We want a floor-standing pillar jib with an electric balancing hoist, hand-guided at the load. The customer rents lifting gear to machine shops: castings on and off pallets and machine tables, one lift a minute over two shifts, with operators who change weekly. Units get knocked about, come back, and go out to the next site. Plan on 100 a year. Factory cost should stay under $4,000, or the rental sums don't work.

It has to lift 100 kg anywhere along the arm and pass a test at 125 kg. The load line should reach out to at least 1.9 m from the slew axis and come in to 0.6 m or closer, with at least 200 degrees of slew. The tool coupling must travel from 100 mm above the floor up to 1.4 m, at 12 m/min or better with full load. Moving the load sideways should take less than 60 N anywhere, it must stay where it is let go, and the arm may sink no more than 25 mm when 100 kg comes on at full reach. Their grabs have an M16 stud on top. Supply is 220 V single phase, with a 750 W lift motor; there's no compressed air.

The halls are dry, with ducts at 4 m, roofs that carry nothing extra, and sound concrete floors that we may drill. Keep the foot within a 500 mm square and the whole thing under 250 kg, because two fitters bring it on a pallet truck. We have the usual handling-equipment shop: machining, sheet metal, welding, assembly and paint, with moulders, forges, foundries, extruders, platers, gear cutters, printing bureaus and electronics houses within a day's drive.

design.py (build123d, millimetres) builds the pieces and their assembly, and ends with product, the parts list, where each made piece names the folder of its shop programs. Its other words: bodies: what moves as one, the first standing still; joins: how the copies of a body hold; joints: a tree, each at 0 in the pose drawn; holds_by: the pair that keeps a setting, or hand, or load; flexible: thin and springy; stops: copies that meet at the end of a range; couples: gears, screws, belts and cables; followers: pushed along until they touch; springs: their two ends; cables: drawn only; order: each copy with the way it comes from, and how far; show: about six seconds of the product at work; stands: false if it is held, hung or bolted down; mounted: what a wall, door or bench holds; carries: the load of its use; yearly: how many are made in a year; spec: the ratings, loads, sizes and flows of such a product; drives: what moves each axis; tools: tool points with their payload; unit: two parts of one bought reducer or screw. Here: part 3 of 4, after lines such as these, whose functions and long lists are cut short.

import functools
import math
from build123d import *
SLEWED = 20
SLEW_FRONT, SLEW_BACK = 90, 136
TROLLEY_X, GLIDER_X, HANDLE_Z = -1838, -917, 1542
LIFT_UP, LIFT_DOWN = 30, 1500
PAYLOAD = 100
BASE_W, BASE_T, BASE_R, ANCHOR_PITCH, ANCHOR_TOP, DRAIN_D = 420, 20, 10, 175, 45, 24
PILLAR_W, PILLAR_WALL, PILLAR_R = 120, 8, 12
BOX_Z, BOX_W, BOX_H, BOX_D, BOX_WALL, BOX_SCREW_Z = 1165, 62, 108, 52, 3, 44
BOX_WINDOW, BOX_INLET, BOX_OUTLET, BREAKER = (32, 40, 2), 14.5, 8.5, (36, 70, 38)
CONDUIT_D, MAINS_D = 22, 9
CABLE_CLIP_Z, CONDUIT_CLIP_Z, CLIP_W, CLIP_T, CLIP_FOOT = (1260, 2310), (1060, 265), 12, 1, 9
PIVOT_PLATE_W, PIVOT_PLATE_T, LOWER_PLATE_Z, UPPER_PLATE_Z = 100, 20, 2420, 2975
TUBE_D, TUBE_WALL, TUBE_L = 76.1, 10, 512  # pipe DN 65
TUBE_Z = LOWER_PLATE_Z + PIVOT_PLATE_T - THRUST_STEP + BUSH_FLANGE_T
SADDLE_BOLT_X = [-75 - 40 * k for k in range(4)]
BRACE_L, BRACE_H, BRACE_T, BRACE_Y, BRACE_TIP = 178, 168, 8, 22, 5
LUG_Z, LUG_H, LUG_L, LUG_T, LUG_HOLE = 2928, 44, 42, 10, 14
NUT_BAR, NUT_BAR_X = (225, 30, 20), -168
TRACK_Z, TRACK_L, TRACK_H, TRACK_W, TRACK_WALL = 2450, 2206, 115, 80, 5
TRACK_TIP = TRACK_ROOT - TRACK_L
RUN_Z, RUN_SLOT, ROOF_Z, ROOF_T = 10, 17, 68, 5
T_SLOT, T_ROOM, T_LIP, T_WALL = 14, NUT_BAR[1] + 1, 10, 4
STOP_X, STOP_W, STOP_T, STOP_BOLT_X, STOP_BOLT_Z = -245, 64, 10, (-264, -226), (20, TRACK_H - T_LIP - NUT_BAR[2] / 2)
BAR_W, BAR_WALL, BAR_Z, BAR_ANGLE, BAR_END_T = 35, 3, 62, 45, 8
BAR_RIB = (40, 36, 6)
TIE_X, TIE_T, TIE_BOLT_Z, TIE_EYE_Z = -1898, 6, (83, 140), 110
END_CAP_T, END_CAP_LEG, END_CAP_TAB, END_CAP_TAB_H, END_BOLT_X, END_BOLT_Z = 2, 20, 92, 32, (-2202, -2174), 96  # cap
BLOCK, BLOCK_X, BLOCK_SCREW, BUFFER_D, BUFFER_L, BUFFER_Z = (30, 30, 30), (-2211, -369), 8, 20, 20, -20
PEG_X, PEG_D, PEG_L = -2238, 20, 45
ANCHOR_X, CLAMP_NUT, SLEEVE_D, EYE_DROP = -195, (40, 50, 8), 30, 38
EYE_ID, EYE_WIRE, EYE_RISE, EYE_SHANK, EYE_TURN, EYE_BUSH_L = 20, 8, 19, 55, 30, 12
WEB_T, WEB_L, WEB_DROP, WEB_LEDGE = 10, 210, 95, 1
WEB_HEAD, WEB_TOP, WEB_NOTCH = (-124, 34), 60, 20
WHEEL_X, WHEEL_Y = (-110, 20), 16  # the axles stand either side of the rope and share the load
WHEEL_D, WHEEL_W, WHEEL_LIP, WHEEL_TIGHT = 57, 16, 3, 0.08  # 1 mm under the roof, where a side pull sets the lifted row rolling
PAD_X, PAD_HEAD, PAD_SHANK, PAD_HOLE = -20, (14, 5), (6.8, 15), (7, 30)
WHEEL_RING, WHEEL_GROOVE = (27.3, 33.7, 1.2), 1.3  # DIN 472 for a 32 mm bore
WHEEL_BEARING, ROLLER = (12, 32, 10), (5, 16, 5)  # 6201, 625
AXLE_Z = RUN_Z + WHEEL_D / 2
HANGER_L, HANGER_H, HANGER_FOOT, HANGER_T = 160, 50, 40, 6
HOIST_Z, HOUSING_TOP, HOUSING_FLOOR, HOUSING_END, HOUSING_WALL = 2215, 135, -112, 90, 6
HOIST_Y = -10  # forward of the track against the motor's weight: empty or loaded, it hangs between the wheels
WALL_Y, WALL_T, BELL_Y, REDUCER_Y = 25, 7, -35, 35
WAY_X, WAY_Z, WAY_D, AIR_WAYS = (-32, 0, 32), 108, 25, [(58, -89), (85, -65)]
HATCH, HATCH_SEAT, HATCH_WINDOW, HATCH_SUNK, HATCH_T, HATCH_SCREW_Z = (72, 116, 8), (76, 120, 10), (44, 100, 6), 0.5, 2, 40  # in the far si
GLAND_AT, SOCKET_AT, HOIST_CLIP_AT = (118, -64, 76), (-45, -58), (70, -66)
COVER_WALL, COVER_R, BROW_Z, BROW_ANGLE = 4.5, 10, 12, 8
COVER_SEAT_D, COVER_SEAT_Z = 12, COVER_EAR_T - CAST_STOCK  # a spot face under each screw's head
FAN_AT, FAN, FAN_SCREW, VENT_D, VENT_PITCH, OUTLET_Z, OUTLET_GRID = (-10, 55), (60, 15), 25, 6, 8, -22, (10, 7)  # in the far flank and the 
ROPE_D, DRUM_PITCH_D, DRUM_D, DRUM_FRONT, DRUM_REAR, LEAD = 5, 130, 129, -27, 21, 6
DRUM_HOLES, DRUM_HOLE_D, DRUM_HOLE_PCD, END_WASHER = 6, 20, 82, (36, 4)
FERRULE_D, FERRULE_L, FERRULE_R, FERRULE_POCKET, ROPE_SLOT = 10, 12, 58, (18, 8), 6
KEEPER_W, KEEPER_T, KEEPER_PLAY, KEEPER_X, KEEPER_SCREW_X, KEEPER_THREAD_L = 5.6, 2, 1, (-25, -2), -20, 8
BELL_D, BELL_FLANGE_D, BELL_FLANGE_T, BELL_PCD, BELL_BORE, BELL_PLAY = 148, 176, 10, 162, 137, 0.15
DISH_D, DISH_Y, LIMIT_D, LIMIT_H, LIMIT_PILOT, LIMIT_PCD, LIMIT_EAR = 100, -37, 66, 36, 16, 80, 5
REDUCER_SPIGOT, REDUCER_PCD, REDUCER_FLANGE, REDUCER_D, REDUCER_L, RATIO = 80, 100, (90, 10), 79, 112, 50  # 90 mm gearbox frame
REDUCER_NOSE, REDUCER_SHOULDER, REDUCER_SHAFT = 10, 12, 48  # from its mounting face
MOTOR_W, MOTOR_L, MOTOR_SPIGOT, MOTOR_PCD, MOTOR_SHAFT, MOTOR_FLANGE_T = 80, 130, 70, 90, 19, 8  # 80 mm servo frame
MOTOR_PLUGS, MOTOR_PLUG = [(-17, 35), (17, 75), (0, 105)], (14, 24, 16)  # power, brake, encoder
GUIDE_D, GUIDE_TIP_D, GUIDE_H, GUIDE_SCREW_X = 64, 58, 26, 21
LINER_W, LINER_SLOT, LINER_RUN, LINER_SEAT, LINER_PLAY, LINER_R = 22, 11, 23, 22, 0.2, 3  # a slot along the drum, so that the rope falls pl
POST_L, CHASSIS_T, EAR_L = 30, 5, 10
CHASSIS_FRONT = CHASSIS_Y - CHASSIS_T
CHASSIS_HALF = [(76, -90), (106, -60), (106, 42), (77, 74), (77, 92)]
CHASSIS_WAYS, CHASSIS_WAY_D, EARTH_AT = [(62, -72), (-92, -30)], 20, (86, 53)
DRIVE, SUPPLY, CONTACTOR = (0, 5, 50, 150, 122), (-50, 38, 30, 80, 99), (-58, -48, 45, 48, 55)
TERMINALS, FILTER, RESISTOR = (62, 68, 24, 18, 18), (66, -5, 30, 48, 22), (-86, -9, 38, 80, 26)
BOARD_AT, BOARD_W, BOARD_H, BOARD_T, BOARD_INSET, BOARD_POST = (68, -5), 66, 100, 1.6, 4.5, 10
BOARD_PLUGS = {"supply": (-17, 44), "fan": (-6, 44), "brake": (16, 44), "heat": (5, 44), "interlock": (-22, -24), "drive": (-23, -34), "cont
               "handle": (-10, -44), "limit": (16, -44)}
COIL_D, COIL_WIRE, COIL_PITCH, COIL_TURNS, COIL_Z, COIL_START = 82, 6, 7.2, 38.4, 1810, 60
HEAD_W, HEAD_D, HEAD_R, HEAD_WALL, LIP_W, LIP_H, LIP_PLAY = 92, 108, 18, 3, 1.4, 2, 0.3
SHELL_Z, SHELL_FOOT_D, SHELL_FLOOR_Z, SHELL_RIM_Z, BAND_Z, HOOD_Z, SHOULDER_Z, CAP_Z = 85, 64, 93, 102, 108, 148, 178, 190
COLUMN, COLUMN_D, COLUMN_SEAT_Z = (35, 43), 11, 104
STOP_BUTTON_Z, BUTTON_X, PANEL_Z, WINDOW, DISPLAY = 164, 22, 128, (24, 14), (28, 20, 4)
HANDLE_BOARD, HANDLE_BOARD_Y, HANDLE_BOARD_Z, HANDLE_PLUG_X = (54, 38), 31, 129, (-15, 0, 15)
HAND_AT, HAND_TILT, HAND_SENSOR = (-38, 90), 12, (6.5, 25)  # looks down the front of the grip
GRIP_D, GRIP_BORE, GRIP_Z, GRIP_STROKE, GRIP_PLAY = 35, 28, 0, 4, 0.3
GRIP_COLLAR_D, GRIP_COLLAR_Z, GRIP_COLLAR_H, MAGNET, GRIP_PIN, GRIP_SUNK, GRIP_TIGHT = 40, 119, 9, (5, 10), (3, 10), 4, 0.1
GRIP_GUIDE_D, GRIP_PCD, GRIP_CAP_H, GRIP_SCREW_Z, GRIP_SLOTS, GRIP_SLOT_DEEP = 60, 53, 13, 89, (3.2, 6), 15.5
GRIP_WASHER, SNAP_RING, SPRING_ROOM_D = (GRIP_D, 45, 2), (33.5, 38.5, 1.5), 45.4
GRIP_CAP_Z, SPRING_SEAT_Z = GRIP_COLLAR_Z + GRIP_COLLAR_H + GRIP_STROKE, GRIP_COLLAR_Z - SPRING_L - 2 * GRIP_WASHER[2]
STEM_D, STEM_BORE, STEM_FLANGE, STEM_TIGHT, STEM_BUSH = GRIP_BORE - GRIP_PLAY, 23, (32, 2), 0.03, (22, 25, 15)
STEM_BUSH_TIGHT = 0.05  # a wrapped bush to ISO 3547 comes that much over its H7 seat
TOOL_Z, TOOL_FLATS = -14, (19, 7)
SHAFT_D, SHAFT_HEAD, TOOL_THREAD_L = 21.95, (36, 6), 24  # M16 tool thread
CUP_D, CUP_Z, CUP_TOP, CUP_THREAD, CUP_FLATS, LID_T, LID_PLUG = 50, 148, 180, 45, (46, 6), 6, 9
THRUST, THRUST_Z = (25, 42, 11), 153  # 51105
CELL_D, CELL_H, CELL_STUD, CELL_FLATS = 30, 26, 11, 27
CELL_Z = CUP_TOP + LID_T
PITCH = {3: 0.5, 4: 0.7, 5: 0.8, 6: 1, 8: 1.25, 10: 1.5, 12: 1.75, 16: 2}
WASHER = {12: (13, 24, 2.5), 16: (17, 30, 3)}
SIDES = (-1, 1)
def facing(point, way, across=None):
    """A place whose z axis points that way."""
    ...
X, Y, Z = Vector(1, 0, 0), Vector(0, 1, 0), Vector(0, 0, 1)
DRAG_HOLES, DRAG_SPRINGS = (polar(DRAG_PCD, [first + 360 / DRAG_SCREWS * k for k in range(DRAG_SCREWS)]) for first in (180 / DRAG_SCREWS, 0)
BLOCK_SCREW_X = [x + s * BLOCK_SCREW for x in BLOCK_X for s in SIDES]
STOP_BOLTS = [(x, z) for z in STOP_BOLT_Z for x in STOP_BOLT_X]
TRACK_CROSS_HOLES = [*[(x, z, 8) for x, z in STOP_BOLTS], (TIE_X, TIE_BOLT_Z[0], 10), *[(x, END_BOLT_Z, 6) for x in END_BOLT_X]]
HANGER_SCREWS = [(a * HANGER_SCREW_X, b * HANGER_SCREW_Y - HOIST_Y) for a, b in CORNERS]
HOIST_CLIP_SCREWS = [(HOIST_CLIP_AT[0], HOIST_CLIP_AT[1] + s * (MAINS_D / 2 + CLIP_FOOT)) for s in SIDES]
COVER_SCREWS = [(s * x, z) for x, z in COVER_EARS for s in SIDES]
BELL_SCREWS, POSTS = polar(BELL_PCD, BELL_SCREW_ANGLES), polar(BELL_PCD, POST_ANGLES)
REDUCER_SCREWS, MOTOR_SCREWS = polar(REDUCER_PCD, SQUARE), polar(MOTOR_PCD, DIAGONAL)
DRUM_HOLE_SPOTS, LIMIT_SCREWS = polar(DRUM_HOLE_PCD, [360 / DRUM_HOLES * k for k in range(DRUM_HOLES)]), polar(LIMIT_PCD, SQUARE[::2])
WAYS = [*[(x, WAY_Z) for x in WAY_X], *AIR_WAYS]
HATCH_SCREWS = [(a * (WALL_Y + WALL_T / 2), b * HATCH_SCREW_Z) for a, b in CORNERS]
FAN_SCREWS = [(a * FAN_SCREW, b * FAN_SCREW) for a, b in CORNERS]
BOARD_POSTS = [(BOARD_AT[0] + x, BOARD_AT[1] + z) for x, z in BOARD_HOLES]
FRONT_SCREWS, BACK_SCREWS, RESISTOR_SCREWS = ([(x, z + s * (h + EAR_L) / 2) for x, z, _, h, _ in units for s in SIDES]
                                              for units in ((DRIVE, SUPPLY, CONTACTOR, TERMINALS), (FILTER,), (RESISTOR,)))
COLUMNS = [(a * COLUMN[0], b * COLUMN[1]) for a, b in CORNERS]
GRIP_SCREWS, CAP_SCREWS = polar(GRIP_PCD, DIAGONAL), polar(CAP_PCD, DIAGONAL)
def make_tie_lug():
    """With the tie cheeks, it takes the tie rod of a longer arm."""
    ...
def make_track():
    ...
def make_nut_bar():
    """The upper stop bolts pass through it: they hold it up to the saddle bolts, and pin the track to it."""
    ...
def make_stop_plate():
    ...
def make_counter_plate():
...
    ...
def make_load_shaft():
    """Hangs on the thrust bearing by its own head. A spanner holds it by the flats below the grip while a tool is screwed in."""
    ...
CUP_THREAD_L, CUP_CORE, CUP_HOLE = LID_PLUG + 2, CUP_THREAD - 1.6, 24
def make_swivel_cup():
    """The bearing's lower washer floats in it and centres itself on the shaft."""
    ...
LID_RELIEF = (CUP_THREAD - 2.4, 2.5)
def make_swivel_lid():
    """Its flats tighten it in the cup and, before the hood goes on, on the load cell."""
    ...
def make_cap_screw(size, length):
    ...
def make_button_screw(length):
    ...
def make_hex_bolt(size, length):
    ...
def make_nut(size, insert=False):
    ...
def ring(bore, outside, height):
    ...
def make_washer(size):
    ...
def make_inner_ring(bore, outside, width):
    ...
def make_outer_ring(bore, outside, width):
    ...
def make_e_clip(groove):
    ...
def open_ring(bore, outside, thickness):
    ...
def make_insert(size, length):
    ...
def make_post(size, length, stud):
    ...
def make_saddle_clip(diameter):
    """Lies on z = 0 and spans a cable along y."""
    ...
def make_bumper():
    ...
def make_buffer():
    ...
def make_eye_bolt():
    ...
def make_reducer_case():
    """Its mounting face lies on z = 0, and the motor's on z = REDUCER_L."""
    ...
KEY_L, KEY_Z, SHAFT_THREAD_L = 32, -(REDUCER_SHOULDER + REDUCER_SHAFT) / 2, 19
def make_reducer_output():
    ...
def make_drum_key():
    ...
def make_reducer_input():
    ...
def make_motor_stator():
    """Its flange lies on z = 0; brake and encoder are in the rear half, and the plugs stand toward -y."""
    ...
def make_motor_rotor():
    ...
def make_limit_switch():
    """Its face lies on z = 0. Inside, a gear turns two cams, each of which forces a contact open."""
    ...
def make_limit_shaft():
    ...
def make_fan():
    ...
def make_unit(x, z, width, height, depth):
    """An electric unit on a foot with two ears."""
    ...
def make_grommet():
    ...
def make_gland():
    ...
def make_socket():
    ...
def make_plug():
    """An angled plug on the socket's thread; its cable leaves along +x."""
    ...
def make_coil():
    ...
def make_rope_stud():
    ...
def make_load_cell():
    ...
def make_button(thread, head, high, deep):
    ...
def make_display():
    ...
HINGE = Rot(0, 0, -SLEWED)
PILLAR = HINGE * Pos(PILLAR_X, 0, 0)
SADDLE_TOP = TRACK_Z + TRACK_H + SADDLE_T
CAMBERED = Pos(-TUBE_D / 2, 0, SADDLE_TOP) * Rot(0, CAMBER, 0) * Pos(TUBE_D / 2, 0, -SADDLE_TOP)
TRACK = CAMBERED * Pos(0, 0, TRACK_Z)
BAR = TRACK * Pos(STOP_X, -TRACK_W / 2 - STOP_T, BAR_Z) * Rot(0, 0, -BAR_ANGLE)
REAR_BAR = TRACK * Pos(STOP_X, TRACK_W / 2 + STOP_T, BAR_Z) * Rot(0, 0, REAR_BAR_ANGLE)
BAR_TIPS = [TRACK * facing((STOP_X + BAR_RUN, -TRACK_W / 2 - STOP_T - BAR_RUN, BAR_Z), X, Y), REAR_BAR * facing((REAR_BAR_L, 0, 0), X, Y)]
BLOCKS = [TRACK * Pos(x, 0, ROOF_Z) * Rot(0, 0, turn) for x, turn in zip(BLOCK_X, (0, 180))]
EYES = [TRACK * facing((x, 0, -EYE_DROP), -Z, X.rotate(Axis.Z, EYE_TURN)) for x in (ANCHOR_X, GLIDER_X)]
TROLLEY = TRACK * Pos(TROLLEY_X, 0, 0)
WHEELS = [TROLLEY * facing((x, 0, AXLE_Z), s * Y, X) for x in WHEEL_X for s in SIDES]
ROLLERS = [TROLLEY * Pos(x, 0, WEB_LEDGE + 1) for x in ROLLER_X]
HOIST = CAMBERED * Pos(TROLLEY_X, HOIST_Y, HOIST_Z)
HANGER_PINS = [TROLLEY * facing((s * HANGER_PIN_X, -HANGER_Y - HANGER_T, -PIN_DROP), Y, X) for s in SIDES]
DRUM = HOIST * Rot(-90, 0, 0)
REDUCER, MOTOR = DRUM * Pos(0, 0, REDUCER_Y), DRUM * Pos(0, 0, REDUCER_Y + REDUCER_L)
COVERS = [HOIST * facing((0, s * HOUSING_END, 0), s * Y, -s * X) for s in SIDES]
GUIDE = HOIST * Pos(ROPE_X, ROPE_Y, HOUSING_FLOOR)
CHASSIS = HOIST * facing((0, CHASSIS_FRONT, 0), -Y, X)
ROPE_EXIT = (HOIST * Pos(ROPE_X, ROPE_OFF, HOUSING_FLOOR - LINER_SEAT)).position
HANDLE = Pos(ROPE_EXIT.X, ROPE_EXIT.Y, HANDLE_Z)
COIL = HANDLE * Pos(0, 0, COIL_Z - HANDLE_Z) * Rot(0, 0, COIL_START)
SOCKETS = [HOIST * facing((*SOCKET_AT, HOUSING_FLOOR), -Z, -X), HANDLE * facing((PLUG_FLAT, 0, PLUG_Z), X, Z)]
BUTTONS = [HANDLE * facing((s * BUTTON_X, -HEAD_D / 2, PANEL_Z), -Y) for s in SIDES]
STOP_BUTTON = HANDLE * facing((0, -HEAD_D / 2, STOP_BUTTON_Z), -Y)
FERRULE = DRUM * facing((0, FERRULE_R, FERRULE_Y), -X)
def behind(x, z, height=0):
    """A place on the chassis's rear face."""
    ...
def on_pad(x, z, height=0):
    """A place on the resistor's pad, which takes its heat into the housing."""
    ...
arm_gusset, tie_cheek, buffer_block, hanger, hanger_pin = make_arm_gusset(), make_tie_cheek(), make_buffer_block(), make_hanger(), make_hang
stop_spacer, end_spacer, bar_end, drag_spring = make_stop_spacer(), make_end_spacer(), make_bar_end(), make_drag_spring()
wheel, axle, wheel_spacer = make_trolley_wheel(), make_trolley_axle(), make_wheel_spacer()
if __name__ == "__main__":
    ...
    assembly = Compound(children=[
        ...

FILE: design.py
        *[CAMBERED * facing((-math.sqrt(TUBE_D**2 / 4 - BRACE_Y**2), y, SADDLE_TOP), Y, -X) * arm_gusset for y in (-BRACE_Y - BRACE_T, BRACE_Y)],  # Arm gusset
        facing((-TUBE_D / 2, -LUG_T / 2, LUG_Z), Y, -X) * make_tie_lug(),  # Tie lug-1
        TRACK * Pos(TRACK_TIP, 0, 0) * make_track(),  # Track-1
        TRACK * Pos(NUT_BAR_X, 0, STOP_BOLT_Z[1]) * make_nut_bar(),  # Nut bar-1
        *[CAMBERED * Pos(x, 0, SADDLE_TOP) * make_washer(12) for x in SADDLE_BOLT_X],  # Saddle washer
        *[CAMBERED * Pos(x, 0, SADDLE_TOP + WASHER[12][2]) * make_cap_screw(12, 40) for x in SADDLE_BOLT_X],  # Saddle bolt
        TRACK * facing((STOP_X, -TRACK_W / 2, 0), -Y, X) * make_stop_plate(),  # Stop plate-1
        BAR * make_stop_bar(),  # Stop bar-1
        BAR * facing((BAR_RIB[2] / 2, -BAR_RIB[2] / 2, -BAR_W / 2), Y, X) * make_bar_rib(),  # Bar rib-1
        *[place * bar_end for place in BAR_TIPS],  # Bar end
        *[place * Pos(0, 0, BAR_END_T) * make_bumper() for place in BAR_TIPS],  # Slew bumper
        REAR_BAR * make_rear_stop_bar(),  # Rear stop bar-1
        TRACK * facing((STOP_X, TRACK_W / 2, 0), Y, -X) * make_counter_plate(),  # Counter plate-1
        *[TRACK * facing((x, TRACK_WALL - TRACK_W / 2, z), Y) * stop_spacer for x, z, _ in TRACK_CROSS_HOLES if z < ROOF_Z],  # Stop spacer
        TRACK * facing((TIE_X, -T_ROOM / 2, TIE_BOLT_Z[0]), Y) * make_slot_spacer(),  # Slot spacer-1
        *[TRACK * facing((x, -T_ROOM / 2, END_BOLT_Z), Y) * end_spacer for x in END_BOLT_X],  # End spacer
        *[TRACK * facing((x, TRACK_W / 2 + STOP_T, z), Y) * make_cap_screw(8, 100) for x, z in STOP_BOLTS],  # Stop bolt
        *[TRACK * facing((TIE_X, s * TRACK_W / 2, 0), s * Y, -s * X) * tie_cheek for s in SIDES],  # Tie cheek

        TRACK * facing((TIE_X, -TRACK_W / 2, TIE_BOLT_Z[1]), Y) * make_tie_spacer(),  # Tie spacer-1
        *[TRACK * facing((TIE_X, -TRACK_W / 2 - TIE_T, z), -Y) * make_cap_screw(10, 110) for z in TIE_BOLT_Z],  # Tie bolt
        *[TRACK * facing((TIE_X, TRACK_W / 2 + TIE_T, z), Y) * make_nut(10, True) for z in TIE_BOLT_Z],  # Tie nut
        TRACK * Pos(TRACK_TIP - END_CAP_R, 0, 0) * make_end_cap(),  # End cap-1
        *[TRACK * facing((x, -TRACK_W / 2, END_BOLT_Z), -Y) * make_cap_screw(6, 90) for x in END_BOLT_X],  # End bolt
        *[TRACK * facing((x, TRACK_W / 2 + END_CAP_T, END_BOLT_Z), Y) * make_nut(6, True) for x in END_BOLT_X],  # End nut
        *[place * buffer_block for place in BLOCKS],  # Buffer block
        *[place * facing((BLOCK[0] / 2, 0, BUFFER_Z), X) * make_buffer() for place in BLOCKS],  # Buffer
        *[TRACK * Pos(x, 0, ROOF_Z + ROOF_T) * make_cap_screw(6, 12) for x in BLOCK_SCREW_X],  # Block screw
        TRACK * Pos(PEG_X, 0, ROOF_Z) * make_stop_peg(),  # Stop peg-1
        TRACK * Pos(PEG_X, 0, ROOF_Z + ROOF_T) * make_cap_screw(8, 20),  # Peg screw-1
        TRACK * Pos(ANCHOR_X, 0, RUN_Z) * make_cable_anchor(),  # Cable anchor-1
        TRACK * Pos(ANCHOR_X, 0, -EYE_DROP) * make_anchor_sleeve(),  # Anchor sleeve-1
        TRACK * Pos(GLIDER_X, 0, RUN_Z) * make_cable_glider(),  # Cable glider-1
        *[place * make_eye_bolt() for place in EYES],  # Eye bolt
        *[place * facing((-EYE_BUSH_L / 2, 0, EYE_RISE), X) * ring(MAINS_D, EYE_ID + 1, EYE_BUSH_L) for place in EYES],  # Eye bush
        TROLLEY * facing((0, WEB_T / 2, 0), -Y, X) * make_trolley_web(),  # Trolley web-1
        TROLLEY * Pos(PAD_X, 0, PAD_SPRING_Z) * make_pad_spring(),  # Pad spring-1
        TROLLEY * Pos(PAD_X, 0, ROOF_Z) * make_drag_pad(),  # Drag pad-1
        *[TROLLEY * facing((x, 0, AXLE_Z), Y) * axle for x in WHEEL_X],  # Trolley axle
        *[place * Pos(0, 0, WEB_T / 2) * wheel_spacer for place in WHEELS],  # Wheel spacer
        *[place * Pos(0, 0, WHEEL_Y) * wheel for place in WHEELS],  # Trolley wheel
        *[place * Pos(0, 0, WHEEL_Y + WHEEL_LIP) * make_inner_ring(*WHEEL_BEARING) for place in WHEELS],  # Wheel inner ring
        *[place * Pos(0, 0, WHEEL_Y + WHEEL_LIP) * make_outer_ring(*WHEEL_BEARING) for place in WHEELS],  # Wheel outer ring
        *[place * Pos(0, 0, AXLE_CLIP_Y + 0.05) * open_ring(*WHEEL_RING) for place in WHEELS],  # Wheel circlip
        *[place * Pos(0, 0, AXLE_CLIP_Y + 0.05) * make_e_clip(9) for place in WHEELS],  # Axle clip
        *[place * Pos(0, 0, -1) * ring(5, 8, 1) for place in ROLLERS],  # Roller shim
        *[place * make_inner_ring(*ROLLER) for place in ROLLERS],  # Roller inner ring
        *[place * make_outer_ring(*ROLLER) for place in ROLLERS],  # Roller outer ring
        *[place * Pos(0, 0, ROLLER[2]) * make_cap_screw(5, 16) for place in ROLLERS],  # Roller screw
        *[HOIST * Pos(0, -HOIST_Y, 0) * Rot(0, 0, a) * Pos(0, HANGER_Y, HOUSING_TOP) * hanger for a in (0, 180)],  # Hanger
        *[HOIST * Pos(x, y, HOUSING_TOP + HANGER_T) * make_cap_screw(10, 25) for x, y in HANGER_SCREWS],  # Hanger screw
        *[place * hanger_pin for place in HANGER_PINS],  # Hanger pin
        *[place * Pos(0, 0, PIN_GRIP + 0.1) * make_e_clip(12) for place in HANGER_PINS],  # Hanger clip
        HOIST * make_hoist_housing(),  # Hoist housing-1
        *[HOIST * facing((x, -WALL_Y - WALL_T - 3, z), Y) * ring(WAY_D - 3.2, WAY_D - 0.1, 2 * (WALL_Y + WALL_T + 3)) for x, z in WAYS],  # Cable sleeve
        HOIST * HATCH_FACE.location * make_rope_hatch(),  # Rope hatch-1
        *[HOIST * HATCH_FACE.location * Pos(x, y, HATCH_T) * make_button_screw(10) for x, y in HATCH_SCREWS],  # Hatch screw
        COVERS[0] * make_front_cover(),  # Front cover-1
        COVERS[0] * FAN_FLANK.location * Pos(0, 0, -COVER_WALL) * make_fan(),  # Fan-1
        *[COVERS[0] * FAN_FLANK.location * Pos(x, y, 0) * make_button_screw(12) for x, y in FAN_SCREWS],  # Fan screw
        COVERS[1] * make_rear_cover(),  # Rear cover-1
        *[place * Pos(x, z, COVER_SEAT_Z) * make_cap_screw(6, 20) for place in COVERS for x, z in COVER_SCREWS],  # Cover screw
        DRUM * make_rope_drum(),  # Rope drum-1
        FERRULE * ring(0, FERRULE_D, FERRULE_L),  # Rope ferrule-1
        DRUM * KEEPER_SEAT * make_rope_keeper(),  # Rope keeper-1
        DRUM * KEEPER_SEAT * Pos(KEEPER_SCREW_X, 0, KEEPER_T) * make_cap_screw(3, 8),  # Keeper screw, thread lock-1
        DRUM * Pos(0, 0, DRUM_RECESS_Y - END_WASHER[1]) * make_drum_washer(),  # Drum washer-1
        DRUM * facing((0, 0, DRUM_RECESS_Y - END_WASHER[1]), -Z) * make_hex_bolt(8, 20),  # Drum bolt-1
        DRUM * make_drum_bell(),  # Drum bell-1
        *[HOIST * facing((x, BELL_Y - BELL_FLANGE_T, z), -Y) * make_cap_screw(6, 20) for x, z in BELL_SCREWS],  # Bell screw
        REDUCER * make_reducer_case(),  # Reducer case-1
        REDUCER * make_reducer_output(),  # Reducer output-1
        REDUCER * make_reducer_input(),  # Reducer input-1
        REDUCER * make_drum_key(),  # Drum key-1
        *[REDUCER * Pos(x, y, REDUCER_FLANGE[1]) * make_cap_screw(6, 20) for x, y in REDUCER_SCREWS],  # Reducer screw
        MOTOR * make_motor_stator(),  # Motor stator-1
        MOTOR * make_motor_rotor(),  # Motor rotor-1
        *[MOTOR * Pos(x, y, MOTOR_FLANGE_T) * make_cap_screw(6, 20) for x, y in MOTOR_SCREWS],  # Motor screw
        DRUM * Pos(0, 0, DRUM_FRONT) * make_limit_coupling(),  # Limit coupling-1
        DRUM * Pos(0, 0, DISH_Y) * make_limit_switch(),  # Limit switch-1
        DRUM * Pos(0, 0, DISH_Y) * make_limit_shaft(),  # Limit shaft-1
        *[DRUM * facing((x, y, DISH_Y - LIMIT_EAR), -Z) * make_cap_screw(4, 10) for x, y in LIMIT_SCREWS],  # Limit screw
        GUIDE * make_rope_guide(),  # Rope guide-1
        GUIDE * Pos(0, 0, -LINER_SEAT) * make_rope_liner(),  # Rope liner-1
        *[HOIST * facing((x, y, HOUSING_FLOOR - GUIDE_H + 8), -Z) * make_cap_screw(5, 25) for x, y in GUIDE_SCREWS],  # Guide screw
        *[HOIST * facing((x, BELL_Y - BELL_FLANGE_T, z), -Y) * make_post(5, POST_L, 8) for x, z in POSTS],  # Chassis post
        CHASSIS * Pos(0, 0, -CHASSIS_T) * make_chassis(),  # Chassis-1
        *[CHASSIS * Pos(x, z, 0) * make_grommet() for x, z in CHASSIS_WAYS],  # Grommet
        *[CHASSIS * Pos(x, z, 0) * make_cap_screw(5, 12) for x, z in POSTS],  # Chassis screw
        CHASSIS * Pos(*DRIVE[:2]) * make_unit(*DRIVE),  # Servo drive-1
        CHASSIS * Pos(*SUPPLY[:2]) * make_unit(*SUPPLY),  # Power supply-1
        CHASSIS * Pos(*CONTACTOR[:2]) * make_unit(*CONTACTOR),  # Contactor-1
        CHASSIS * Pos(*TERMINALS[:2]) * make_unit(*TERMINALS),  # Mains terminals-1
        behind(*FILTER[:2]) * make_unit(*FILTER),  # Mains filter-1
        on_pad(*RESISTOR[:2]) * make_unit(*RESISTOR),  # Braking resistor-1
        *[on_pad(x, z, 3) * make_cap_screw(4, 12) for x, z in RESISTOR_SCREWS],  # Resistor screw
        *[CHASSIS * Pos(x, z, 3) * make_cap_screw(4, 8) for x, z in FRONT_SCREWS],  # Unit screw
        *[behind(x, z, 3) * make_cap_screw(4, 8) for x, z in BACK_SCREWS],  # Unit screw
        CHASSIS * Pos(*EARTH_AT) * ring(4.3, 9, 1),  # Earth lug-1
        CHASSIS * Pos(*EARTH_AT, 1) * make_cap_screw(4, 6),  # Earth screw-1
        *[CHASSIS * Pos(x, z, 0) * make_post(3, BOARD_POST, 5) for x, z in BOARD_POSTS],  # Board post
        CHASSIS * Pos(*BOARD_AT, BOARD_POST) * make_control_board(),  # Control board-1
        *[CHASSIS * Pos(x, z, BOARD_POST + BOARD_T) * make_cap_screw(3, 6) for x, z in BOARD_POSTS],  # Board screw
        HOIST * facing(GLAND_AT, X) * make_gland(),  # Mains gland-1
        HOIST * Pos(*HOIST_CLIP_AT, HOUSING_TOP) * Rot(0, 0, 90) * make_saddle_clip(MAINS_D),  # Cable clip-3
        *[HOIST * Pos(x, y, HOUSING_TOP + CLIP_T) * make_cap_screw(4, 8) for x, y in HOIST_CLIP_SCREWS],  # Clip screw
        *[place * make_socket() for place in SOCKETS],  # Coil socket
        *[place * make_plug() for place in SOCKETS],  # Coil plug
        COIL * make_coil(),  # Coiled cable-1
        HANDLE * Pos(0, 0, HANDLE_TOP) * make_rope_stud(),  # Rope stud-1
        HANDLE * make_handle_cap(),  # Handle cap-1
        HANDLE * Pos(0, 0, CELL_Z) * make_load_cell(),  # Load cell-1
        HANDLE * make_swivel_lid(),  # Swivel lid-1
        HANDLE * make_swivel_cup(),  # Swivel cup-1
        HANDLE * Pos(0, 0, THRUST_Z) * ring(THRUST[0] + 1, THRUST[1], THRUST[2] / 2),  # Thrust housing washer-1
        HANDLE * Pos(0, 0, THRUST_Z + THRUST[2] / 2) * ring(THRUST[0], THRUST[1], THRUST[2] / 2),  # Thrust shaft washer-1
        HANDLE * make_load_shaft(),  # Load shaft-1
        HANDLE * make_handle_hood(),  # Handle hood-1
        *[HANDLE * facing((x, y, CAP_Z - 4), -Z) * make_cap_screw(4, 12) for x, y in CAP_SCREWS],  # Hood screw
        *[HANDLE * facing((x, y, HOOD_Z), -Z) * make_insert(4, 8) for x, y in COLUMNS],  # Hood insert
        STOP_BUTTON * make_button(16, 24, 18, 24),  # Stop button-1
        STOP_BUTTON * Pos(0, 0, -HEAD_WALL - 3) * ring(16, 21, 3),  # Stop button ring-1
        HANDLE * make_handle_band(),  # Handle band-1
        HANDLE * facing((0, HEAD_WALL - HEAD_D / 2, PANEL_Z), -Y, X) * make_display(),  # Display-1
        *[place * make_button(8, 8, 4.5, 16) for place in BUTTONS],  # Mode button
        *[place * Pos(0, 0, -HEAD_WALL - 2) * ring(8, 11, 2) for place in BUTTONS],  # Mode button ring
        HANDLE * facing((0, HANDLE_BOARD_Y, HANDLE_BOARD_Z), Y, -X) * make_handle_board(),  # Handle board-1
        HANDLE * make_handle_bowl(),  # Handle bowl-1
        *[HANDLE * facing((x, y, COLUMN_SEAT_Z), -Z) * make_cap_screw(4, 50) for x, y in COLUMNS],  # Shell screw
        HANDLE * HAND * ring(0, *HAND_SENSOR),  # Hand sensor-1
        HANDLE * make_grip_guide(),  # Grip guide-1
        HANDLE * make_grip(),  # Grip-1
        HANDLE * facing((0, GRIP_COLLAR_D / 2 - GRIP_SUNK, GRIP_MIDDLE), Y) * ring(0, *MAGNET),  # Grip magnet-1
        HANDLE * facing((0, GRIP_SUNK - GRIP_COLLAR_D / 2, GRIP_MIDDLE), -Y) * ring(0, *GRIP_PIN),  # Grip pin-1
        *[HANDLE * Pos(0, 0, z) * ring(*GRIP_WASHER) for z in (SPRING_SEAT_Z, GRIP_COLLAR_Z - GRIP_WASHER[2])],  # Grip washer
        HANDLE * Pos(0, 0, SPRING_SEAT_Z + GRIP_WASHER[2]) * make_grip_spring(),  # Grip spring-1
        HANDLE * Pos(0, 0, SPRING_SEAT_Z - SNAP_RING[2]) * open_ring(*SNAP_RING),  # Grip ring-1
        HANDLE * make_grip_cap(),  # Grip cap-1
        HANDLE * make_grip_stem(),  # Grip stem-1
        *[HANDLE * Pos(0, 0, z) * ring(STEM_BUSH[0], STEM_BUSH[1] + STEM_BUSH_TIGHT, STEM_BUSH[2]) for z in (STEM_Z, STEM_TOP - STEM_BUSH[2])],  # Stem bush
        *[HANDLE * facing((x, y, GRIP_SCREW_Z), -Z) * make_cap_screw(4, 50) for x, y in GRIP_SCREWS],  # Grip screw
    ])


# ---------------------------------------------------------------- the product


def at(place, *point):
    return [round(v, 3) for v in (place * Pos(*point)).position]


def way(place, direction):
    return [round(v, 5) for v in (place * Pos(direction)).position - place.position]


def copies(name, last, first=1):
    return [f"{name}-{k}" for k in range(first, last + 1)]


def one(*names):
    return [f"{name}-1" for name in names]


def made(name, material, finish, **more):
    return {name: {"folder": name.lower().replace(" ", "_"), "material": material, "finish": finish, **more}}


def bought(name, kind, finish=None, material=None, grams=None, threads=()):
    given = {"bought": kind, "finish": finish, "material": material, "grams": grams, "threads": list(threads)}
    return {name: {key: value for key, value in given.items() if value}}


def thread(male, size, start, end, pitch=None, x=0, y=0):
    return {"male": male, "d": size, "pitch": pitch or PITCH[size], "from": [x, y, start], "to": [x, y, end]}


def put(names, source=None, travel=40, **more):
    step = {"put": [names] if isinstance(names, str) else names, **more}
    return step if source is None else {**step, "from": list(source), "travel": travel}


def group(name, *steps):
    return {"group": name, "steps": list(steps)}


def through(body, place, *stations):
    """Stations of a hanging cable: (point, direction)."""
    return [[body, at(place, *point), way(place, Vector(direction).normalized())] for point, direction in stations]


def wire(body, place, diameter, *corners, finish="black rubber"):
    """A laid cable: straight between its corners, and bent at each to 3.2 diameters."""
    points = [Vector(c) for c in corners]
    legs = [(b - a).normalized() for a, b in zip(points, points[1:])]
    stations = [(points[0], legs[0])]
    for corner, before, after in zip(points[1:], legs, legs[1:]):
        reach = 3.2 * diameter * math.tan(math.radians(before.get_angle(after)) / 2)
        stations += [(corner - before * reach, before), (corner + after * reach, after)]
    return {"d": diameter, "finish": finish, "through": through(body, place, *stations, (points[-1], legs[-1]))}


def leads(body, place, diameter, apart, colours, *corners):
    """Single cores side by side."""
    shifts = [Vector(apart) * (k - (len(colours) - 1) / 2) for k in range(len(colours))]
    return [wire(body, place, diameter, *[Vector(c) + shift for c in corners], finish=f"{colour} plastic") for shift, colour in zip(shifts, colours)]


def board_plug(name, *heights):
    """Points over a socket of the control board."""
    x, z = BOARD_PLUGS[name]
    return [(BOARD_AT[0] + x, CHASSIS_FRONT - BOARD_POST - BOARD_T - h, BOARD_AT[1] + z) for h in heights]


def motor_lead(k):
    """From the drive's side of the walls, through way k, to a plug of the motor."""
    x, z = MOTOR_PLUGS[(0, 2, 1)[k]]
    over = MOTOR_W / 2 + 9
    return [(WAY_X[k], -100, WAY_Z), (WAY_X[k], 70, WAY_Z), (x, 140, over), (x, REDUCER_Y + REDUCER_L + z - MOTOR_PLUG[1] / 2, over)]


def on_helix(diameter, lead, angle, z):
    turn = math.radians(angle)
    return (diameter / 2 * math.cos(turn), diameter / 2 * math.sin(turn), z), (-math.sin(turn), math.cos(turn), lead / (math.pi * diameter))


YELLOW, RED, SLATE, ORANGE, BLACK = "#f4e800 paint", "#d8442e paint", "#2c3038 paint", "#f05a22 paint", "black plastic"
STEEL, S355, ALLOY, ALUMINIUM, CASTING, ZINC = "mild steel S235", "structural steel S355", "alloy steel 42CrMo4", "aluminium 6061-T6", "aluminium A356", "zinc steel"
REDUCER_NAME = "planetary gearbox 90 mm, two stages, 50:1, 90 Nm rated, 175 Nm peak, 3.25 kN radial"
MOTOR_NAME = "AC servo motor 220 V 750 W 2.39 Nm 3000 rpm, 80 mm flange, with 24 V 4 Nm brake and absolute encoder"
BOX_NAME = "enclosed two-pole circuit breaker switch 230 V 10 A"
LIMIT_NAME = "geared cam limit switch 10:1, two positive-opening contacts, closed at rest, 24 V 3 A"
WHEEL_NUMBERS = range(1, 5)
PILLARWARD, PILLAR_FRONT = Vector(way(HINGE, X)), Vector(way(HINGE, -Y))
ALONG, ABOVE = Vector(way(TRACK, X)), Vector(way(TRACK, Z))
REAR_BAR_WAY, FAN_WAY = Vector(way(REAR_BAR, X)), Vector(way(COVERS[0] * FAN_FLANK.location, Z))
TRAVEL_OUT = BLOCK_X[0] + BLOCK[0] / 2 + BUFFER_L - WEB_HEAD[0] - TROLLEY_X
TRAVEL_IN = BLOCK_X[1] - BLOCK[0] / 2 - BUFFER_L - WEB_HEAD[1] - TROLLEY_X
GLIDER_SHARE, ROPE_PER_DEGREE = 0.44, math.pi * DRUM_PITCH_D / 360
EYE_Z, IN_EYE = TRACK_Z - EYE_DROP - EYE_RISE, [((s * EYE_BUSH_L / 2, 0, EYE_RISE), -X) for s in (1, -1)]
CONTACTOR_Y, SUPPLY_Y = CHASSIS_FRONT - CONTACTOR[4], CHASSIS_FRONT - SUPPLY[4]
COIL_H = COIL_PITCH * COIL_TURNS
COIL_FOOT, COIL_HEAD = on_helix(COIL_D, COIL_PITCH, 0, 0), on_helix(COIL_D, COIL_PITCH, 360 * COIL_TURNS, COIL_H)
FACE_Y, BOARD_TOP = -PILLAR_W / 2, HANDLE_BOARD_Z + HANDLE_BOARD[1] / 2
BUS_PLUG, CELL_PLUG, PANEL_PLUG = ((-x, HANDLE_BOARD_Y + 3.5, BOARD_TOP) for x in HANDLE_PLUG_X)
HAND_PLUG = (*BUS_PLUG[:2], BOARD_TOP - HANDLE_BOARD[1])
MAINS_END, OVER_CHASSIS = (100, *GLAND_AT[1:]), CHASSIS_HALF[-1][1] + 9
TERMINAL_TOP, RESISTOR_TOP = (unit[1] + unit[3] / 2 for unit in (TERMINALS, RESISTOR))

product = {
    "name": "Pillar jib with electric balancing hoist",
    "yearly": 100,

    "pieces": {name: piece for entry in [
        *[made(name, STEEL, YELLOW) for name in ("Base plate", "Pillar", "Foot gusset", "Pillar cap", "Bracket plate", "Lower plate", "Pivot rib", "Clamp plate",
                                                 "Pin flange", "Pivot tube", "Saddle", "Root plate", "Arm gusset", "Tie lug", "Stop plate", "Stop bar", "Bar rib", "Bar end", "Tie cheek", "Counter plate",
                                                 "Rear stop bar", "Anchor sleeve")],
        *[made(name, STEEL, ZINC) for name in ("Friction disc", "Nut bar", "Buffer block", "Stop peg", "Cable anchor", "Hanger", "Drum washer")],
        *[made(name, "spring steel", "steel") for name in ("Drag spring", "Pad spring", "Grip spring")],
        *[made(name, ALUMINIUM, "aluminium") for name in ("Stop spacer", "Slot spacer", "End spacer", "Tie spacer", "Wheel spacer", "Drum bell", "Grip guide", "Grip cap")],
        made("Upper plate", STEEL, YELLOW, threads=[thread(False, 8, 0, PIVOT_PLATE_T, x=x, y=y) for x, y in DRAG_HOLES]),
        made("Pivot pin", S355, "steel"),
        made("Pin collar", STEEL, "blackened steel"),
        made("Pivot bush", "phosphor bronze", "bronze"),
        made("Track", "aluminium 6063-T6", "aluminium"),
        made("End cap", "aluminium 5052-H32", "aluminium"),
        made("Cable glider", "acetal (POM)", "white plastic"),
        made("Drag pad", "acetal (POM)", "white plastic"),
        made("Trolley web", S355, ZINC),
        made("Trolley axle", ALLOY, "steel"),
        made("Trolley wheel", "PA6", "white plastic"),
        made("Hanger pin", ALLOY, "blackened steel"),
        made("Hoist housing", CASTING, RED),
        made("Rope hatch", "aluminium 5052-H32", RED),
        made("Front cover", CASTING, SLATE),
        made("Rear cover", CASTING, SLATE),
        made("Rope drum", "steel C45", "blackened steel"),
        made("Limit coupling", "PA12", "white plastic"),
        made("Rope guide", ALUMINIUM, RED),
        made("Rope liner", "acetal (POM)", BLACK),
        made("Chassis", "aluminium 5052-H32", "aluminium"),
        made("Control board", "FR4", "green plastic"),
        made("Handle cap", ALUMINIUM, "black paint"),
        made("Swivel lid", ALLOY, "blackened steel", threads=[thread(True, CUP_THREAD, CUP_TOP - LID_PLUG, CUP_TOP - LID_RELIEF[1], 1.5)]),
        made("Swivel cup", ALLOY, "blackened steel", threads=[thread(False, CUP_THREAD, CUP_TOP, CUP_TOP - CUP_THREAD_L, 1.5)]),
        made("Load shaft", ALLOY, "blackened steel", threads=[thread(False, 16, TOOL_Z, TOOL_Z + TOOL_THREAD_L)]),
        made("Handle hood", "PA12", ORANGE),
        made("Handle band", "PA12", "black paint"),
        made("Handle bowl", "PA12", ORANGE),
        made("Handle board", "FR4", "green plastic"),
        made("Grip", "acetal (POM)", BLACK),
        made("Grip stem", "steel C45", "blackened steel"),
        made("Rope keeper", STEEL, ZINC),
        bought("Anchor stud", "resin anchor M16, the part above the floor", ZINC, "steel", 70, [thread(True, 16, 0, ANCHOR_TOP)]),
        *[bought(name, kind) for name, kind in {
            "Anchor washer": "ISO7089 M16", "Anchor nut": "ISO4032 M16", "Box screw": "ISO4762 M4x10", "Clip screw": "ISO4762 M4x8", "Clamp washer": "ISO7089 M16",
            "Drag screw": "ISO4017 M8x35", "Saddle washer": "ISO7089 M12", "Collar pin": "ISO2338 8x60", "Saddle bolt": "ISO4762 M12x40", "Stop bolt": "ISO4762 M8x100",
            "Bracket dowel": "ISO2338 16x26", "Pillar earth screw": "ISO4762 M4x6", "Tie nut": "ISO7040 M10", "End bolt": "ISO4762 M6x90", "End nut": "ISO7040 M6",
            "Block screw": "ISO4762 M6x12", "Peg screw": "ISO4762 M8x20", "Wheel inner ring": "BEARING 6201", "Wheel outer ring": "BEARING 6201", "Axle clip": "DIN6799 9",
            "Roller inner ring": "BEARING 625", "Roller outer ring": "BEARING 625", "Roller screw": "ISO4762 M5x16", "Hanger screw": "ISO4762 M10x25",
            "Hanger clip": "DIN6799 12", "Cover screw": "ISO4762 M6x20", "Bell screw": "ISO4762 M6x20", "Reducer screw": "ISO4762 M6x20", "Motor screw": "ISO4762 M6x20",
            "Guide screw": "ISO4762 M5x25", "Chassis screw": "ISO4762 M5x12", "Unit screw": "ISO4762 M4x8", "Earth screw": "ISO4762 M4x6", "Board screw": "ISO4762 M3x6",
            "Drum bolt": "ISO4017 M8x20", "Hood screw": "ISO4762 M4x12", "Hood insert": "INSERT M4x8", "Shell screw": "ISO4762 M4x50", "Limit screw": "ISO4762 M4x10",
            "Hatch screw": "ISO7380 M4x10", "Fan screw": "ISO7380 M4x12", "Resistor screw": "ISO4762 M4x12", "Grip magnet": "MAGNET 5x10", "Grip screw": "ISO4762 M4x50"}.items()],
        bought("Keeper screw, thread lock", "ISO4762 M3x8"),
        bought("Clamp bolt", "ISO4017 M16x160", "blackened steel"),
        bought("Tie bolt", "ISO4762 M10x110", "blackened steel"),
        bought("Breaker box", BOX_NAME, "white plastic", "ABS V0", 70),
        bought("Inlet gland", BOX_NAME, BLACK, "PA6", 6),
        bought("Outlet gland", BOX_NAME, BLACK, "PA6", 1),
        bought("Breaker", BOX_NAME, "grey plastic", "PA6 V0", 200),
        bought("Breaker lid", BOX_NAME, "white plastic", "ABS V0", 25),
        bought("Breaker flap", BOX_NAME, "#3f78b4 plastic", "PC", 8),
        bought("Cable clip", "saddle clip 9 mm", ZINC, "steel"),
        bought("Conduit clip", "saddle clip 22 mm", ZINC, "steel"),
        bought("Friction lining", "moulded friction lining, ring 75 x 41 x 3", "dark grey plastic", "bakelite", 18),
        bought("Grease nipple", "grease nipple DIN 71412 A M6", ZINC, "steel", 3, [thread(True, 6, 0, -5.5)]),
        bought("Slew bumper", "rubber bumper 40 x 40 x 40 with M8 stud", "black rubber", "rubber", 90, [thread(True, 8, 0, -10)]),
        bought("Buffer", "rubber buffer 20 x 20 with M6 stud", "black rubber", "rubber", 12, [thread(True, 6, 0, -8)]),
        bought("Eye bolt", "eye bolt M8 x 55", ZINC, "steel", 65, [thread(True, 8, 0, -EYE_SHANK)]),
        bought("Eye bush", "rubber cable bush 9 x 21 x 12", "black rubber", "rubber"),
        {"Wheel circlip": {"bought": "internal retaining ring DIN 472 32 x 1.2", "finish": "blackened steel", "material": "spring steel", "flexible": True}},
        {"Grip ring": {"bought": "external snap ring 35 x 1.5", "finish": "blackened steel", "material": "spring steel", "flexible": True}},
        bought("Grip washer", "shim washer DIN 988 35 x 45 x 2", "steel", "steel"),
        bought("Stem bush", "PTFE-lined plain bearing ISO 3547 22 x 25 x 15", "bronze", "phosphor bronze"),
        bought("Cable sleeve", "PVC conduit 25 mm, 70 long", "grey plastic", "PVC"),
        bought("Grip pin", "grooved pin ISO 8740 3 x 10", "steel", "steel"),
        bought("Roller shim", "shim washer DIN 988 5 x 8 x 1", "steel", "steel"),
        bought("Rope ferrule", "swaged ferrule of the 5 mm 19x7 wire rope", "steel", "steel", 6),
        bought("Rope stud", "swaged M10 stud of the 5 mm 19x7 wire rope", "stainless steel", "stainless steel 316", 45, [thread(True, 10, 0, -18)]),
        bought("Reducer case", REDUCER_NAME, "steel", "steel", 3000, [thread(False, 6, REDUCER_L, REDUCER_L - 16, x=x, y=y) for x, y in MOTOR_SCREWS]),
        bought("Reducer output", REDUCER_NAME, "steel", "steel", 430, [thread(False, 8, -REDUCER_SHAFT, SHAFT_THREAD_L - REDUCER_SHAFT)]),
        bought("Reducer input", REDUCER_NAME, "steel", "steel", 250),
        bought("Drum key", "parallel key DIN 6885 A 6 x 6 x 32", "steel", "steel C45"),
        bought("Motor stator", MOTOR_NAME, "black paint", "aluminium", 2300),
        bought("Motor rotor", MOTOR_NAME, "steel", "steel", 750),
        bought("Limit switch", LIMIT_NAME, "blue plastic", "PBT-GF30", 140),
        bought("Limit shaft", LIMIT_NAME, "steel", "steel", 7),
        bought("Chassis post", "hexagon spacer M5 x 30, male and female", ZINC, "steel", 12, [thread(True, 5, 0, -8), thread(False, 5, POST_L, POST_L - 11)]),
        bought("Board post", "hexagon spacer M3 x 10, male and female", "brass", "brass", 2, [thread(True, 3, 0, -5), thread(False, 3, BOARD_POST, BOARD_POST - 7)]),
        bought("Servo drive", "servo drive 220 V 750 W, 4.5 A rated, 13.5 A peak, RS-485, with isolated 24 V alarm and brake-release outputs", "dark grey plastic", "aluminium", 1100),
        bought("Power supply", "switching power supply 220 V to 24 V 1.5 A, fused", "aluminium", "aluminium", 230),
        bought("Contactor", "miniature contactor 230 V 9 A with mirror contact, coil 24 V 3 W", "grey plastic", "PA6 V0", 200),
        bought("Mains terminals", "covered terminal block 250 V 16 A, two poles", "grey plastic", "PA6 V0", 15),
        bought("Mains filter", "mains filter 250 V 6 A with flying leads", "steel", "steel", 90),
        bought("Braking resistor", "aluminium-clad braking resistor 50 ohm 150 W with thermal cut-out", "aluminium", "aluminium", 175),
        bought("Fan", "fan 60 x 60 x 15, 24 V 2 W, with M4 inserts", BLACK, "PBT-GF30", 45, [thread(False, 4, 0, -FAN[1], x=x, y=y) for x, y in FAN_SCREWS]),
        *[bought(name, "ring terminal M4 1.5 mm2", "copper", "copper") for name in ("Earth lug", "Pillar earth lug")],
        bought("Grommet", "rubber grommet for a 20 mm hole in 5 mm sheet", "black rubber", "rubber"),
        bought("Mains gland", "GLAND M16", BLACK),
        bought("Coil socket", "M12 panel socket, 8 poles, M16 x 1.5", "chrome", "brass", 20, [thread(True, 16, 0, -8, 1.5), thread(True, 12, 4, 12, 1)]),
        bought("Coil plug", "M12 angled plug, 8 poles", BLACK, "PA6", 20, [thread(False, 12, 4.5, 12, 1)]),
        bought("Coiled cable", "nylon-sheathed coiled cable 8 x 0.25 mm2, 24 V, 10 m of 6 mm cable in an 88 mm coil, 2 m working length", "#3a3d3c plastic", "PA12", 420),
        bought("Load cell", "inline load cell 500 kg, 2 mV/V, M10 studs", "stainless steel", "stainless steel 304", 130, [thread(True, 10, 0, -CELL_STUD), thread(True, 10, CELL_H, CELL_H + CELL_STUD)]),
        bought("Thrust housing washer", "thrust ball bearing 51105 25 x 42 x 11", "steel", "bearing steel 100Cr6", 30),
        bought("Thrust shaft washer", "thrust ball bearing 51105 25 x 42 x 11", "steel", "bearing steel 100Cr6", 30),
        bought("Stop button", "emergency stop switch 16 mm, two contacts, closed at rest, 24 V 3 A", "red plastic", "PA6", 16, [thread(True, 16, 0, -10, 1)]),
        bought("Stop button ring", "ring nut M16 x 1 of the stop switch", BLACK, "PA6", 1, [thread(False, 16, 0, 3, 1)]),
        bought("Mode button", "push button switch 8 mm, 24 V 0.5 A", "dark grey plastic", "PA6", 4, [thread(True, 8, 0, -8, 0.75)]),
        bought("Mode button ring", "ring nut M8 x 0.75 of the push button", BLACK, "PA6", 1, [thread(False, 8, 0, 2, 0.75)]),
        bought("Hand sensor", "diffuse photoelectric sensor, barrel 6.5 x 25, 5 V, range 70 mm", BLACK, "PBT-GF30", 4),
        bought("Display", "OLED display module 5 V, I2C, with adhesive gasket", "#27496e plastic", "glass", 4),
    ] for name, piece in entry.items()},
    "bodies": {
        "frame": one("Base plate"),
        "arm": [*one("Pivot tube", "Saddle", "Root plate", "Tie lug", "Track", "Nut bar", "Stop plate", "Stop bar", "Bar rib", "Rear stop bar", "Counter plate", "Tie spacer", "Slot spacer",
                     "End cap", "Stop peg", "Peg screw", "Cable anchor", "Anchor sleeve", "Eye bolt", "Eye bush"),
                *[c for name in ("Saddle washer", "Saddle bolt", "Block screw", "Stop bolt") for c in copies(name, 4)],
                *[c for name in ("Pivot bush", "Grease nipple", "Arm gusset", "Bar end", "Slew bumper", "Stop spacer", "End spacer", "Tie cheek", "Tie bolt", "Tie nut", "End bolt", "End nut",
                                 "Buffer block", "Buffer") for c in copies(name, 2)]],
        "glider": ["Cable glider-1", "Eye bolt-2", "Eye bush-2"],
        "trolley": [*one("Trolley web", "Pad spring", "Drag pad", "Hoist housing", "Rope hatch", "Front cover", "Fan", "Rear cover", "Drum bell", "Reducer case", "Motor stator", "Limit switch",
                         "Rope guide", "Rope liner", "Chassis", "Servo drive", "Power supply", "Contactor", "Mains terminals", "Mains filter", "Braking resistor", "Earth lug", "Earth screw",
                         "Control board", "Mains gland", "Coil socket", "Coil plug", "Coiled cable"),
                    "Cable clip-3", *copies("Clip screw", 10, 9), *copies("Cover screw", 8), *copies("Unit screw", 10), *copies("Chassis post", 3), *copies("Chassis screw", 3), *copies("Cable sleeve", 5),
                    *[c for name in ("Trolley axle", "Roller shim", "Roller inner ring", "Roller screw", "Hanger", "Hanger pin", "Hanger clip", "Guide screw", "Grommet", "Limit screw", "Resistor screw")
                      for c in copies(name, 2)],
                    *[c for name in ("Wheel spacer", "Wheel inner ring", "Axle clip", "Hanger screw", "Bell screw", "Reducer screw", "Motor screw", "Board post", "Board screw", "Hatch screw", "Fan screw")
                      for c in copies(name, 4)]],
        **{f"wheel {k}": [f"Trolley wheel-{k}", f"Wheel outer ring-{k}", f"Wheel circlip-{k}"] for k in WHEEL_NUMBERS},
        **{f"roller {k}": [f"Roller outer ring-{k}"] for k in (1, 2)},
        "drum": one("Rope drum", "Rope ferrule", "Rope keeper", "Keeper screw, thread lock", "Reducer output", "Drum key", "Drum washer", "Drum bolt", "Limit coupling", "Limit shaft"),
        "rotor": one("Motor rotor", "Reducer input"),
        "handle": [*one("Rope stud", "Handle cap", "Load cell", "Swivel lid", "Swivel cup", "Thrust housing washer", "Handle hood", "Stop button", "Stop button ring", "Handle band",
                        "Display", "Handle board", "Handle bowl", "Hand sensor", "Grip guide", "Grip spring", "Grip cap", "Grip stem"), "Coil socket-2", "Coil plug-2",
                   *[c for name in ("Mode button", "Mode button ring", "Stem bush") for c in copies(name, 2)],
                   *[c for name in ("Hood screw", "Hood insert", "Shell screw", "Grip screw") for c in copies(name, 4)]],
        "grip": one("Grip", "Grip magnet", "Grip pin", "Grip ring"),
        "lower washer": ["Grip washer-1"],
        "upper washer": ["Grip washer-2"],
        "load shaft": one("Load shaft", "Thrust shaft washer"),
    },
    "joins": [
        # MAG fillet welds
        *[[a, b, "weld"] for a, b in [
            ("Pillar-1", "Base plate-1"), ("Pillar cap-1", "Pillar-1"), *[(g, to) for g in copies("Foot gusset", 8) for to in one("Pillar", "Base plate")],
            ("Lower plate-1", "Bracket plate-1"), ("Upper plate-1", "Bracket plate-1"), *[(r, "Bracket plate-1") for r in copies("Pivot rib", 4)],
            *zip(copies("Pivot rib", 4), one("Lower plate", "Lower plate", "Upper plate", "Upper plate")), ("Pin flange-1", "Pivot pin-1"),
            *[(p, "Pivot tube-1") for p in (*one("Saddle", "Root plate", "Tie lug"), *copies("Arm gusset", 2))], *[(p, "Saddle-1") for p in ("Root plate-1", *copies("Arm gusset", 2))],
            ("Stop bar-1", "Stop plate-1"), ("Bar end-1", "Stop bar-1"), ("Bar rib-1", "Stop bar-1"), ("Bar rib-1", "Stop plate-1"),
            ("Rear stop bar-1", "Counter plate-1"), ("Bar end-2", "Rear stop bar-1")]],
        *[[a, b, "press"] for a, b in [
            *[(d, "Bracket plate-1") for d in copies("Bracket dowel", 2)], *zip(copies("Eye bush", 2), copies("Eye bolt", 2)),
            *[(b, "Pivot tube-1") for b in copies("Pivot bush", 2)], ("Collar pin-1", "Pin collar-1"), *[(a, "Trolley web-1") for a in copies("Trolley axle", 2)],
            *[(f"Wheel outer ring-{k}", f"Trolley wheel-{k}") for k in WHEEL_NUMBERS], ("Grip stem-1", "Grip cap-1"), *[(b, "Grip stem-1") for b in copies("Stem bush", 2)],
            ("Grip pin-1", "Grip-1"), ("Grip magnet-1", "Grip-1"), *[(i, "Handle hood-1") for i in copies("Hood insert", 4)]]],
        ["Friction lining-1", "Friction disc-1", "glue"],
        ["Hand sensor-1", "Handle bowl-1", "glue"],
        ["Display-1", "Handle band-1", "glue"],
        *[[sleeve, "Hoist housing-1", "glue"] for sleeve in copies("Cable sleeve", 5)],  # with silicone, which shuts the drum's chamber off from the electrics
    ],
    "joints": [
        {"name": "slew", "type": "hinge", "on": "frame", "moves": "arm", "at": [0, 0, TUBE_Z + TUBE_L / 2], "axis": [0, 0, 1], "range": [-SLEW_BACK - SLEWED, SLEW_FRONT - SLEWED],
         "holds_by": ["Friction lining-1", "Pivot bush-2"]},
        {"name": "travel", "type": "slide", "on": "arm", "moves": "trolley", "at": at(TROLLEY, 0, 0, AXLE_Z), "axis": list(ALONG), "range": [TRAVEL_OUT, TRAVEL_IN],
         "holds_by": ["Drag pad-1", "Track-1"]},
        {"name": "glider", "type": "slide", "on": "arm", "moves": "glider", "at": at(TRACK, GLIDER_X, 0, RUN_Z), "axis": list(ALONG), "range": [GLIDER_SHARE * TRAVEL_OUT, GLIDER_SHARE * TRAVEL_IN]},
        *[{"name": f"wheel {k}", "type": "hinge", "on": "trolley", "moves": f"wheel {k}", "at": at(place, 0, 0, WHEEL_Y + WHEEL_W / 2), "axis": [0, 1, 0]} for k, place in enumerate(WHEELS, 1)],
        *[{"name": f"roller {k}", "type": "hinge", "on": "trolley", "moves": f"roller {k}", "at": at(place, 0, 0, ROLLER[2] / 2), "axis": list(ABOVE)} for k, place in enumerate(ROLLERS, 1)],
        {"name": "drum", "type": "hinge", "on": "trolley", "moves": "drum", "at": at(HOIST, 0, 0, 0), "axis": [0, -1, 0], "range": [-LIFT_UP / ROPE_PER_DEGREE, LIFT_DOWN / ROPE_PER_DEGREE]},
        {"name": "rotor", "type": "hinge", "on": "trolley", "moves": "rotor", "at": at(MOTOR, 0, 0, 0), "axis": [0, -1, 0]},
        {"name": "lift", "type": "cord", "on": "trolley", "moves": "handle", "at": at(Pos(ROPE_EXIT), 0, 0, 0), "axis": [0, 0, -1], "range": [-LIFT_UP, LIFT_DOWN]},
        {"name": "grip", "type": "slide", "on": "handle", "moves": "grip", "at": at(HANDLE, 0, 0, GRIP_MIDDLE), "axis": [0, 0, -1], "range": [-GRIP_STROKE, GRIP_STROKE],
         "holds_by": ["Grip-1", "Grip washer-2"]},
        *[{"name": name, "type": "slide", "on": "handle", "moves": name, "at": at(HANDLE, 0, 0, z), "axis": [0, 0, s], "range": [0, GRIP_STROKE]}
          for name, z, s in (("lower washer", SPRING_SEAT_Z, 1), ("upper washer", GRIP_COLLAR_Z, -1))],
        {"name": "swivel", "type": "hinge", "on": "handle", "moves": "load shaft", "at": at(HANDLE, 0, 0, THRUST_Z), "axis": [0, 0, 1]},
    ],
    "stops": [
        {"joint": "slew", "at": SLEW_FRONT - SLEWED, "between": ["Slew bumper-1", "Pillar-1"]},
        {"joint": "slew", "at": -SLEW_BACK - SLEWED, "between": ["Slew bumper-2", "Pillar-1"]},
        {"joint": "travel", "at": TRAVEL_OUT, "between": ["Trolley web-1", "Buffer-1"]},
        {"joint": "travel", "at": TRAVEL_IN, "between": ["Trolley web-1", "Buffer-2"]},
        {"joint": "grip", "at": GRIP_STROKE, "between": ["Grip ring-1", "Handle bowl-1"]},
        {"joint": "grip", "at": -GRIP_STROKE, "between": ["Grip-1", "Grip cap-1"]},
        {"joint": "lower washer", "at": 0, "between": ["Grip washer-1", "Handle bowl-1"]},
        {"joint": "upper washer", "at": 0, "between": ["Grip washer-2", "Grip guide-1"]},
    ],
    "followers": [
        {"joint": "lower washer", "between": ["Grip washer-1", "Grip ring-1", "Handle bowl-1"], "toward": -1},
        {"joint": "upper washer", "between": ["Grip washer-2", "Grip-1", "Grip guide-1"], "toward": -1},
    ],
    "couples": [
        {"follows": "lift", "drive": "drum", "ratio": ROPE_PER_DEGREE, "drum": "Rope drum-1"},
        {"follows": "rotor", "drive": "drum", "ratio": RATIO, "between": ["Reducer input-1", "Reducer output-1"], "unit": True},
        {"follows": "glider", "drive": "travel", "ratio": GLIDER_SHARE, "cable": True},
    ],
    # The motor gives 2.39 x 50 x 0.94 = 112 Nm at the drum; the drive is limited to the gearbox's ratings. 90 Nm pull 1385 N, and 60 rpm wind 24 m/min.
    # The rated load asks 65 Nm, and the brake holds 200 Nm at the drum.
    "drives": [{"joint": "drum", "by": ["Motor stator-1", "Motor rotor-1"], "rated": 90, "peak": 175, "speed": 360, "brake": True}],
    "tools": [{"on": "Load shaft-1", "at": at(HANDLE, 0, 0, TOOL_Z), "payload_kg": PAYLOAD}],
    "springs": [
        {"copy": "Grip spring-1", "from": ["lower washer", at(HANDLE, 0, 0, SPRING_SEAT_Z + GRIP_WASHER[2])], "to": ["upper washer", at(HANDLE, 0, 0, GRIP_COLLAR_Z - GRIP_WASHER[2])]},
        {"copy": "Coiled cable-1", "from": ["handle", at(COIL, 0, 0, 0)], "to": ["trolley", at(COIL, 0, 0, COIL_H)]},
    ],
    # 220 V, 4.5 A (13.5 A peak): conduit, 10 A breaker, 3 x 1.5 mm2 festoon, terminals, filter; from there through the contactor to the servo drive, and past it to the 24 V supply.
    #   Earth has a screw of its own in the pillar, under the breaker, and another beside the terminals on the chassis's front.
    # 24 V, 1.5 A, from the supply to the control board: brake 0.48 A, contactor coil 0.13 A, fan 0.08 A, three relays 0.03 A.
    # 5 V, 0.1 A, from the control board's regulator: its own logic, and through the coiled cable the handle board.
    # Servo drive: motor (4 x 0.75 mm2), encoder, braking resistor; commanded by the control board over RS-485. The encoder gives the lift's working limits.
    # Handle board: load cell, the grip's two Hall sensors, hand sensor, display and mode buttons; it reports over a second RS-485 pair. Without a hand on it, the grip commands nothing.
    # Stop circuit: each of the stop button's two contacts has its own pair in the coiled cable and its own relay; either relay drops the contactor and lets the brake close.
    #   The first relay's loop also runs through the limit switch, whose cams are set 15 mm past each end of the lift, the resistor's cut-out and a watchdog.
    # Brake: a third relay feeds it only while the drive's own brake-release and no-alarm outputs conduct, so a trip closes it without any software.
    # The fan blows through the front chamber and the five sleeves, and out past the motor.
    "cables": [
        {"d": CONDUIT_D, "finish": "black rubber", "through": through(
            "frame", PILLAR, ((-275, -84, CONDUIT_D / 2), (1, 0, 0.8)), ((-190, -78, 85), (1, 0, 0.75)), ((-55, -71, 195), (1, 0, 0.9)), ((0, FACE_Y - CONDUIT_D / 2, CONDUIT_CLIP_Z[1] + 20), Z),
            ((12, -74, 560), Z), ((0, FACE_Y - CONDUIT_D / 2, CONDUIT_CLIP_Z[0]), Z), ((0, FACE_Y - BOX_INLET, BOX_Z - BOX_H / 2 - CONDUIT_D), Z), ((0, FACE_Y - BOX_INLET, BOX_Z - BREAKER[1] / 2), Z))},
        {"d": MAINS_D, "finish": "black rubber", "through": [
            *through("frame", PILLAR, ((0, FACE_Y - BOX_OUTLET, BOX_Z + BREAKER[1] / 2), Z), ((0, FACE_Y - BOX_OUTLET, BOX_Z + BOX_H / 2 + MAINS_D), Z),
                     ((0, FACE_Y - MAINS_D / 2, CABLE_CLIP_Z[0] - 6), Z), ((0, FACE_Y - MAINS_D / 2, CABLE_CLIP_Z[1] + 8), Z), ((-35, -98, 2372), (-1, -0.7, 0.35)), ((-92, -112, 2364), (-1, 0.1, -0.6))),
            *through("arm", CAMBERED, ((-40, -60, 2300), (-1, 0.6, 0)), ((ANCHOR_X + 42, 12, EYE_Z - 17), (-1, 0, 0.9))), *through("arm", EYES[0], *IN_EYE),
            *through("arm", CAMBERED, ((ANCHOR_X - 42, -14, EYE_Z - 21), (-1, 0, -1.3)), ((-605, 0, 2003), -X)),
            *through("glider", CAMBERED, ((GLIDER_X + 50, 15, EYE_Z - 32), (-1, 0, 1.9))), *through("glider", EYES[1], *IN_EYE),
            *through("glider", CAMBERED, ((GLIDER_X - 52, -16, EYE_Z - 28), (-1, 0, -1.2)), ((-1350, -25, 1987), -X)),
            *through("trolley", HOIST, ((135, -42, 85), (-1, -0.2, 1.6)), ((HOIST_CLIP_AT[0] + 14, HOIST_CLIP_AT[1], HOUSING_TOP + MAINS_D / 2), -X),
                     ((HOIST_CLIP_AT[0] - 6, HOIST_CLIP_AT[1], HOUSING_TOP + MAINS_D / 2), -X), ((32, -66, 174), Z), ((112, -66, 220), X), ((212, -66, 150), -Z),
                     ((GLAND_AT[0] + 28, *GLAND_AT[1:]), -X), (MAINS_END, -X))]},
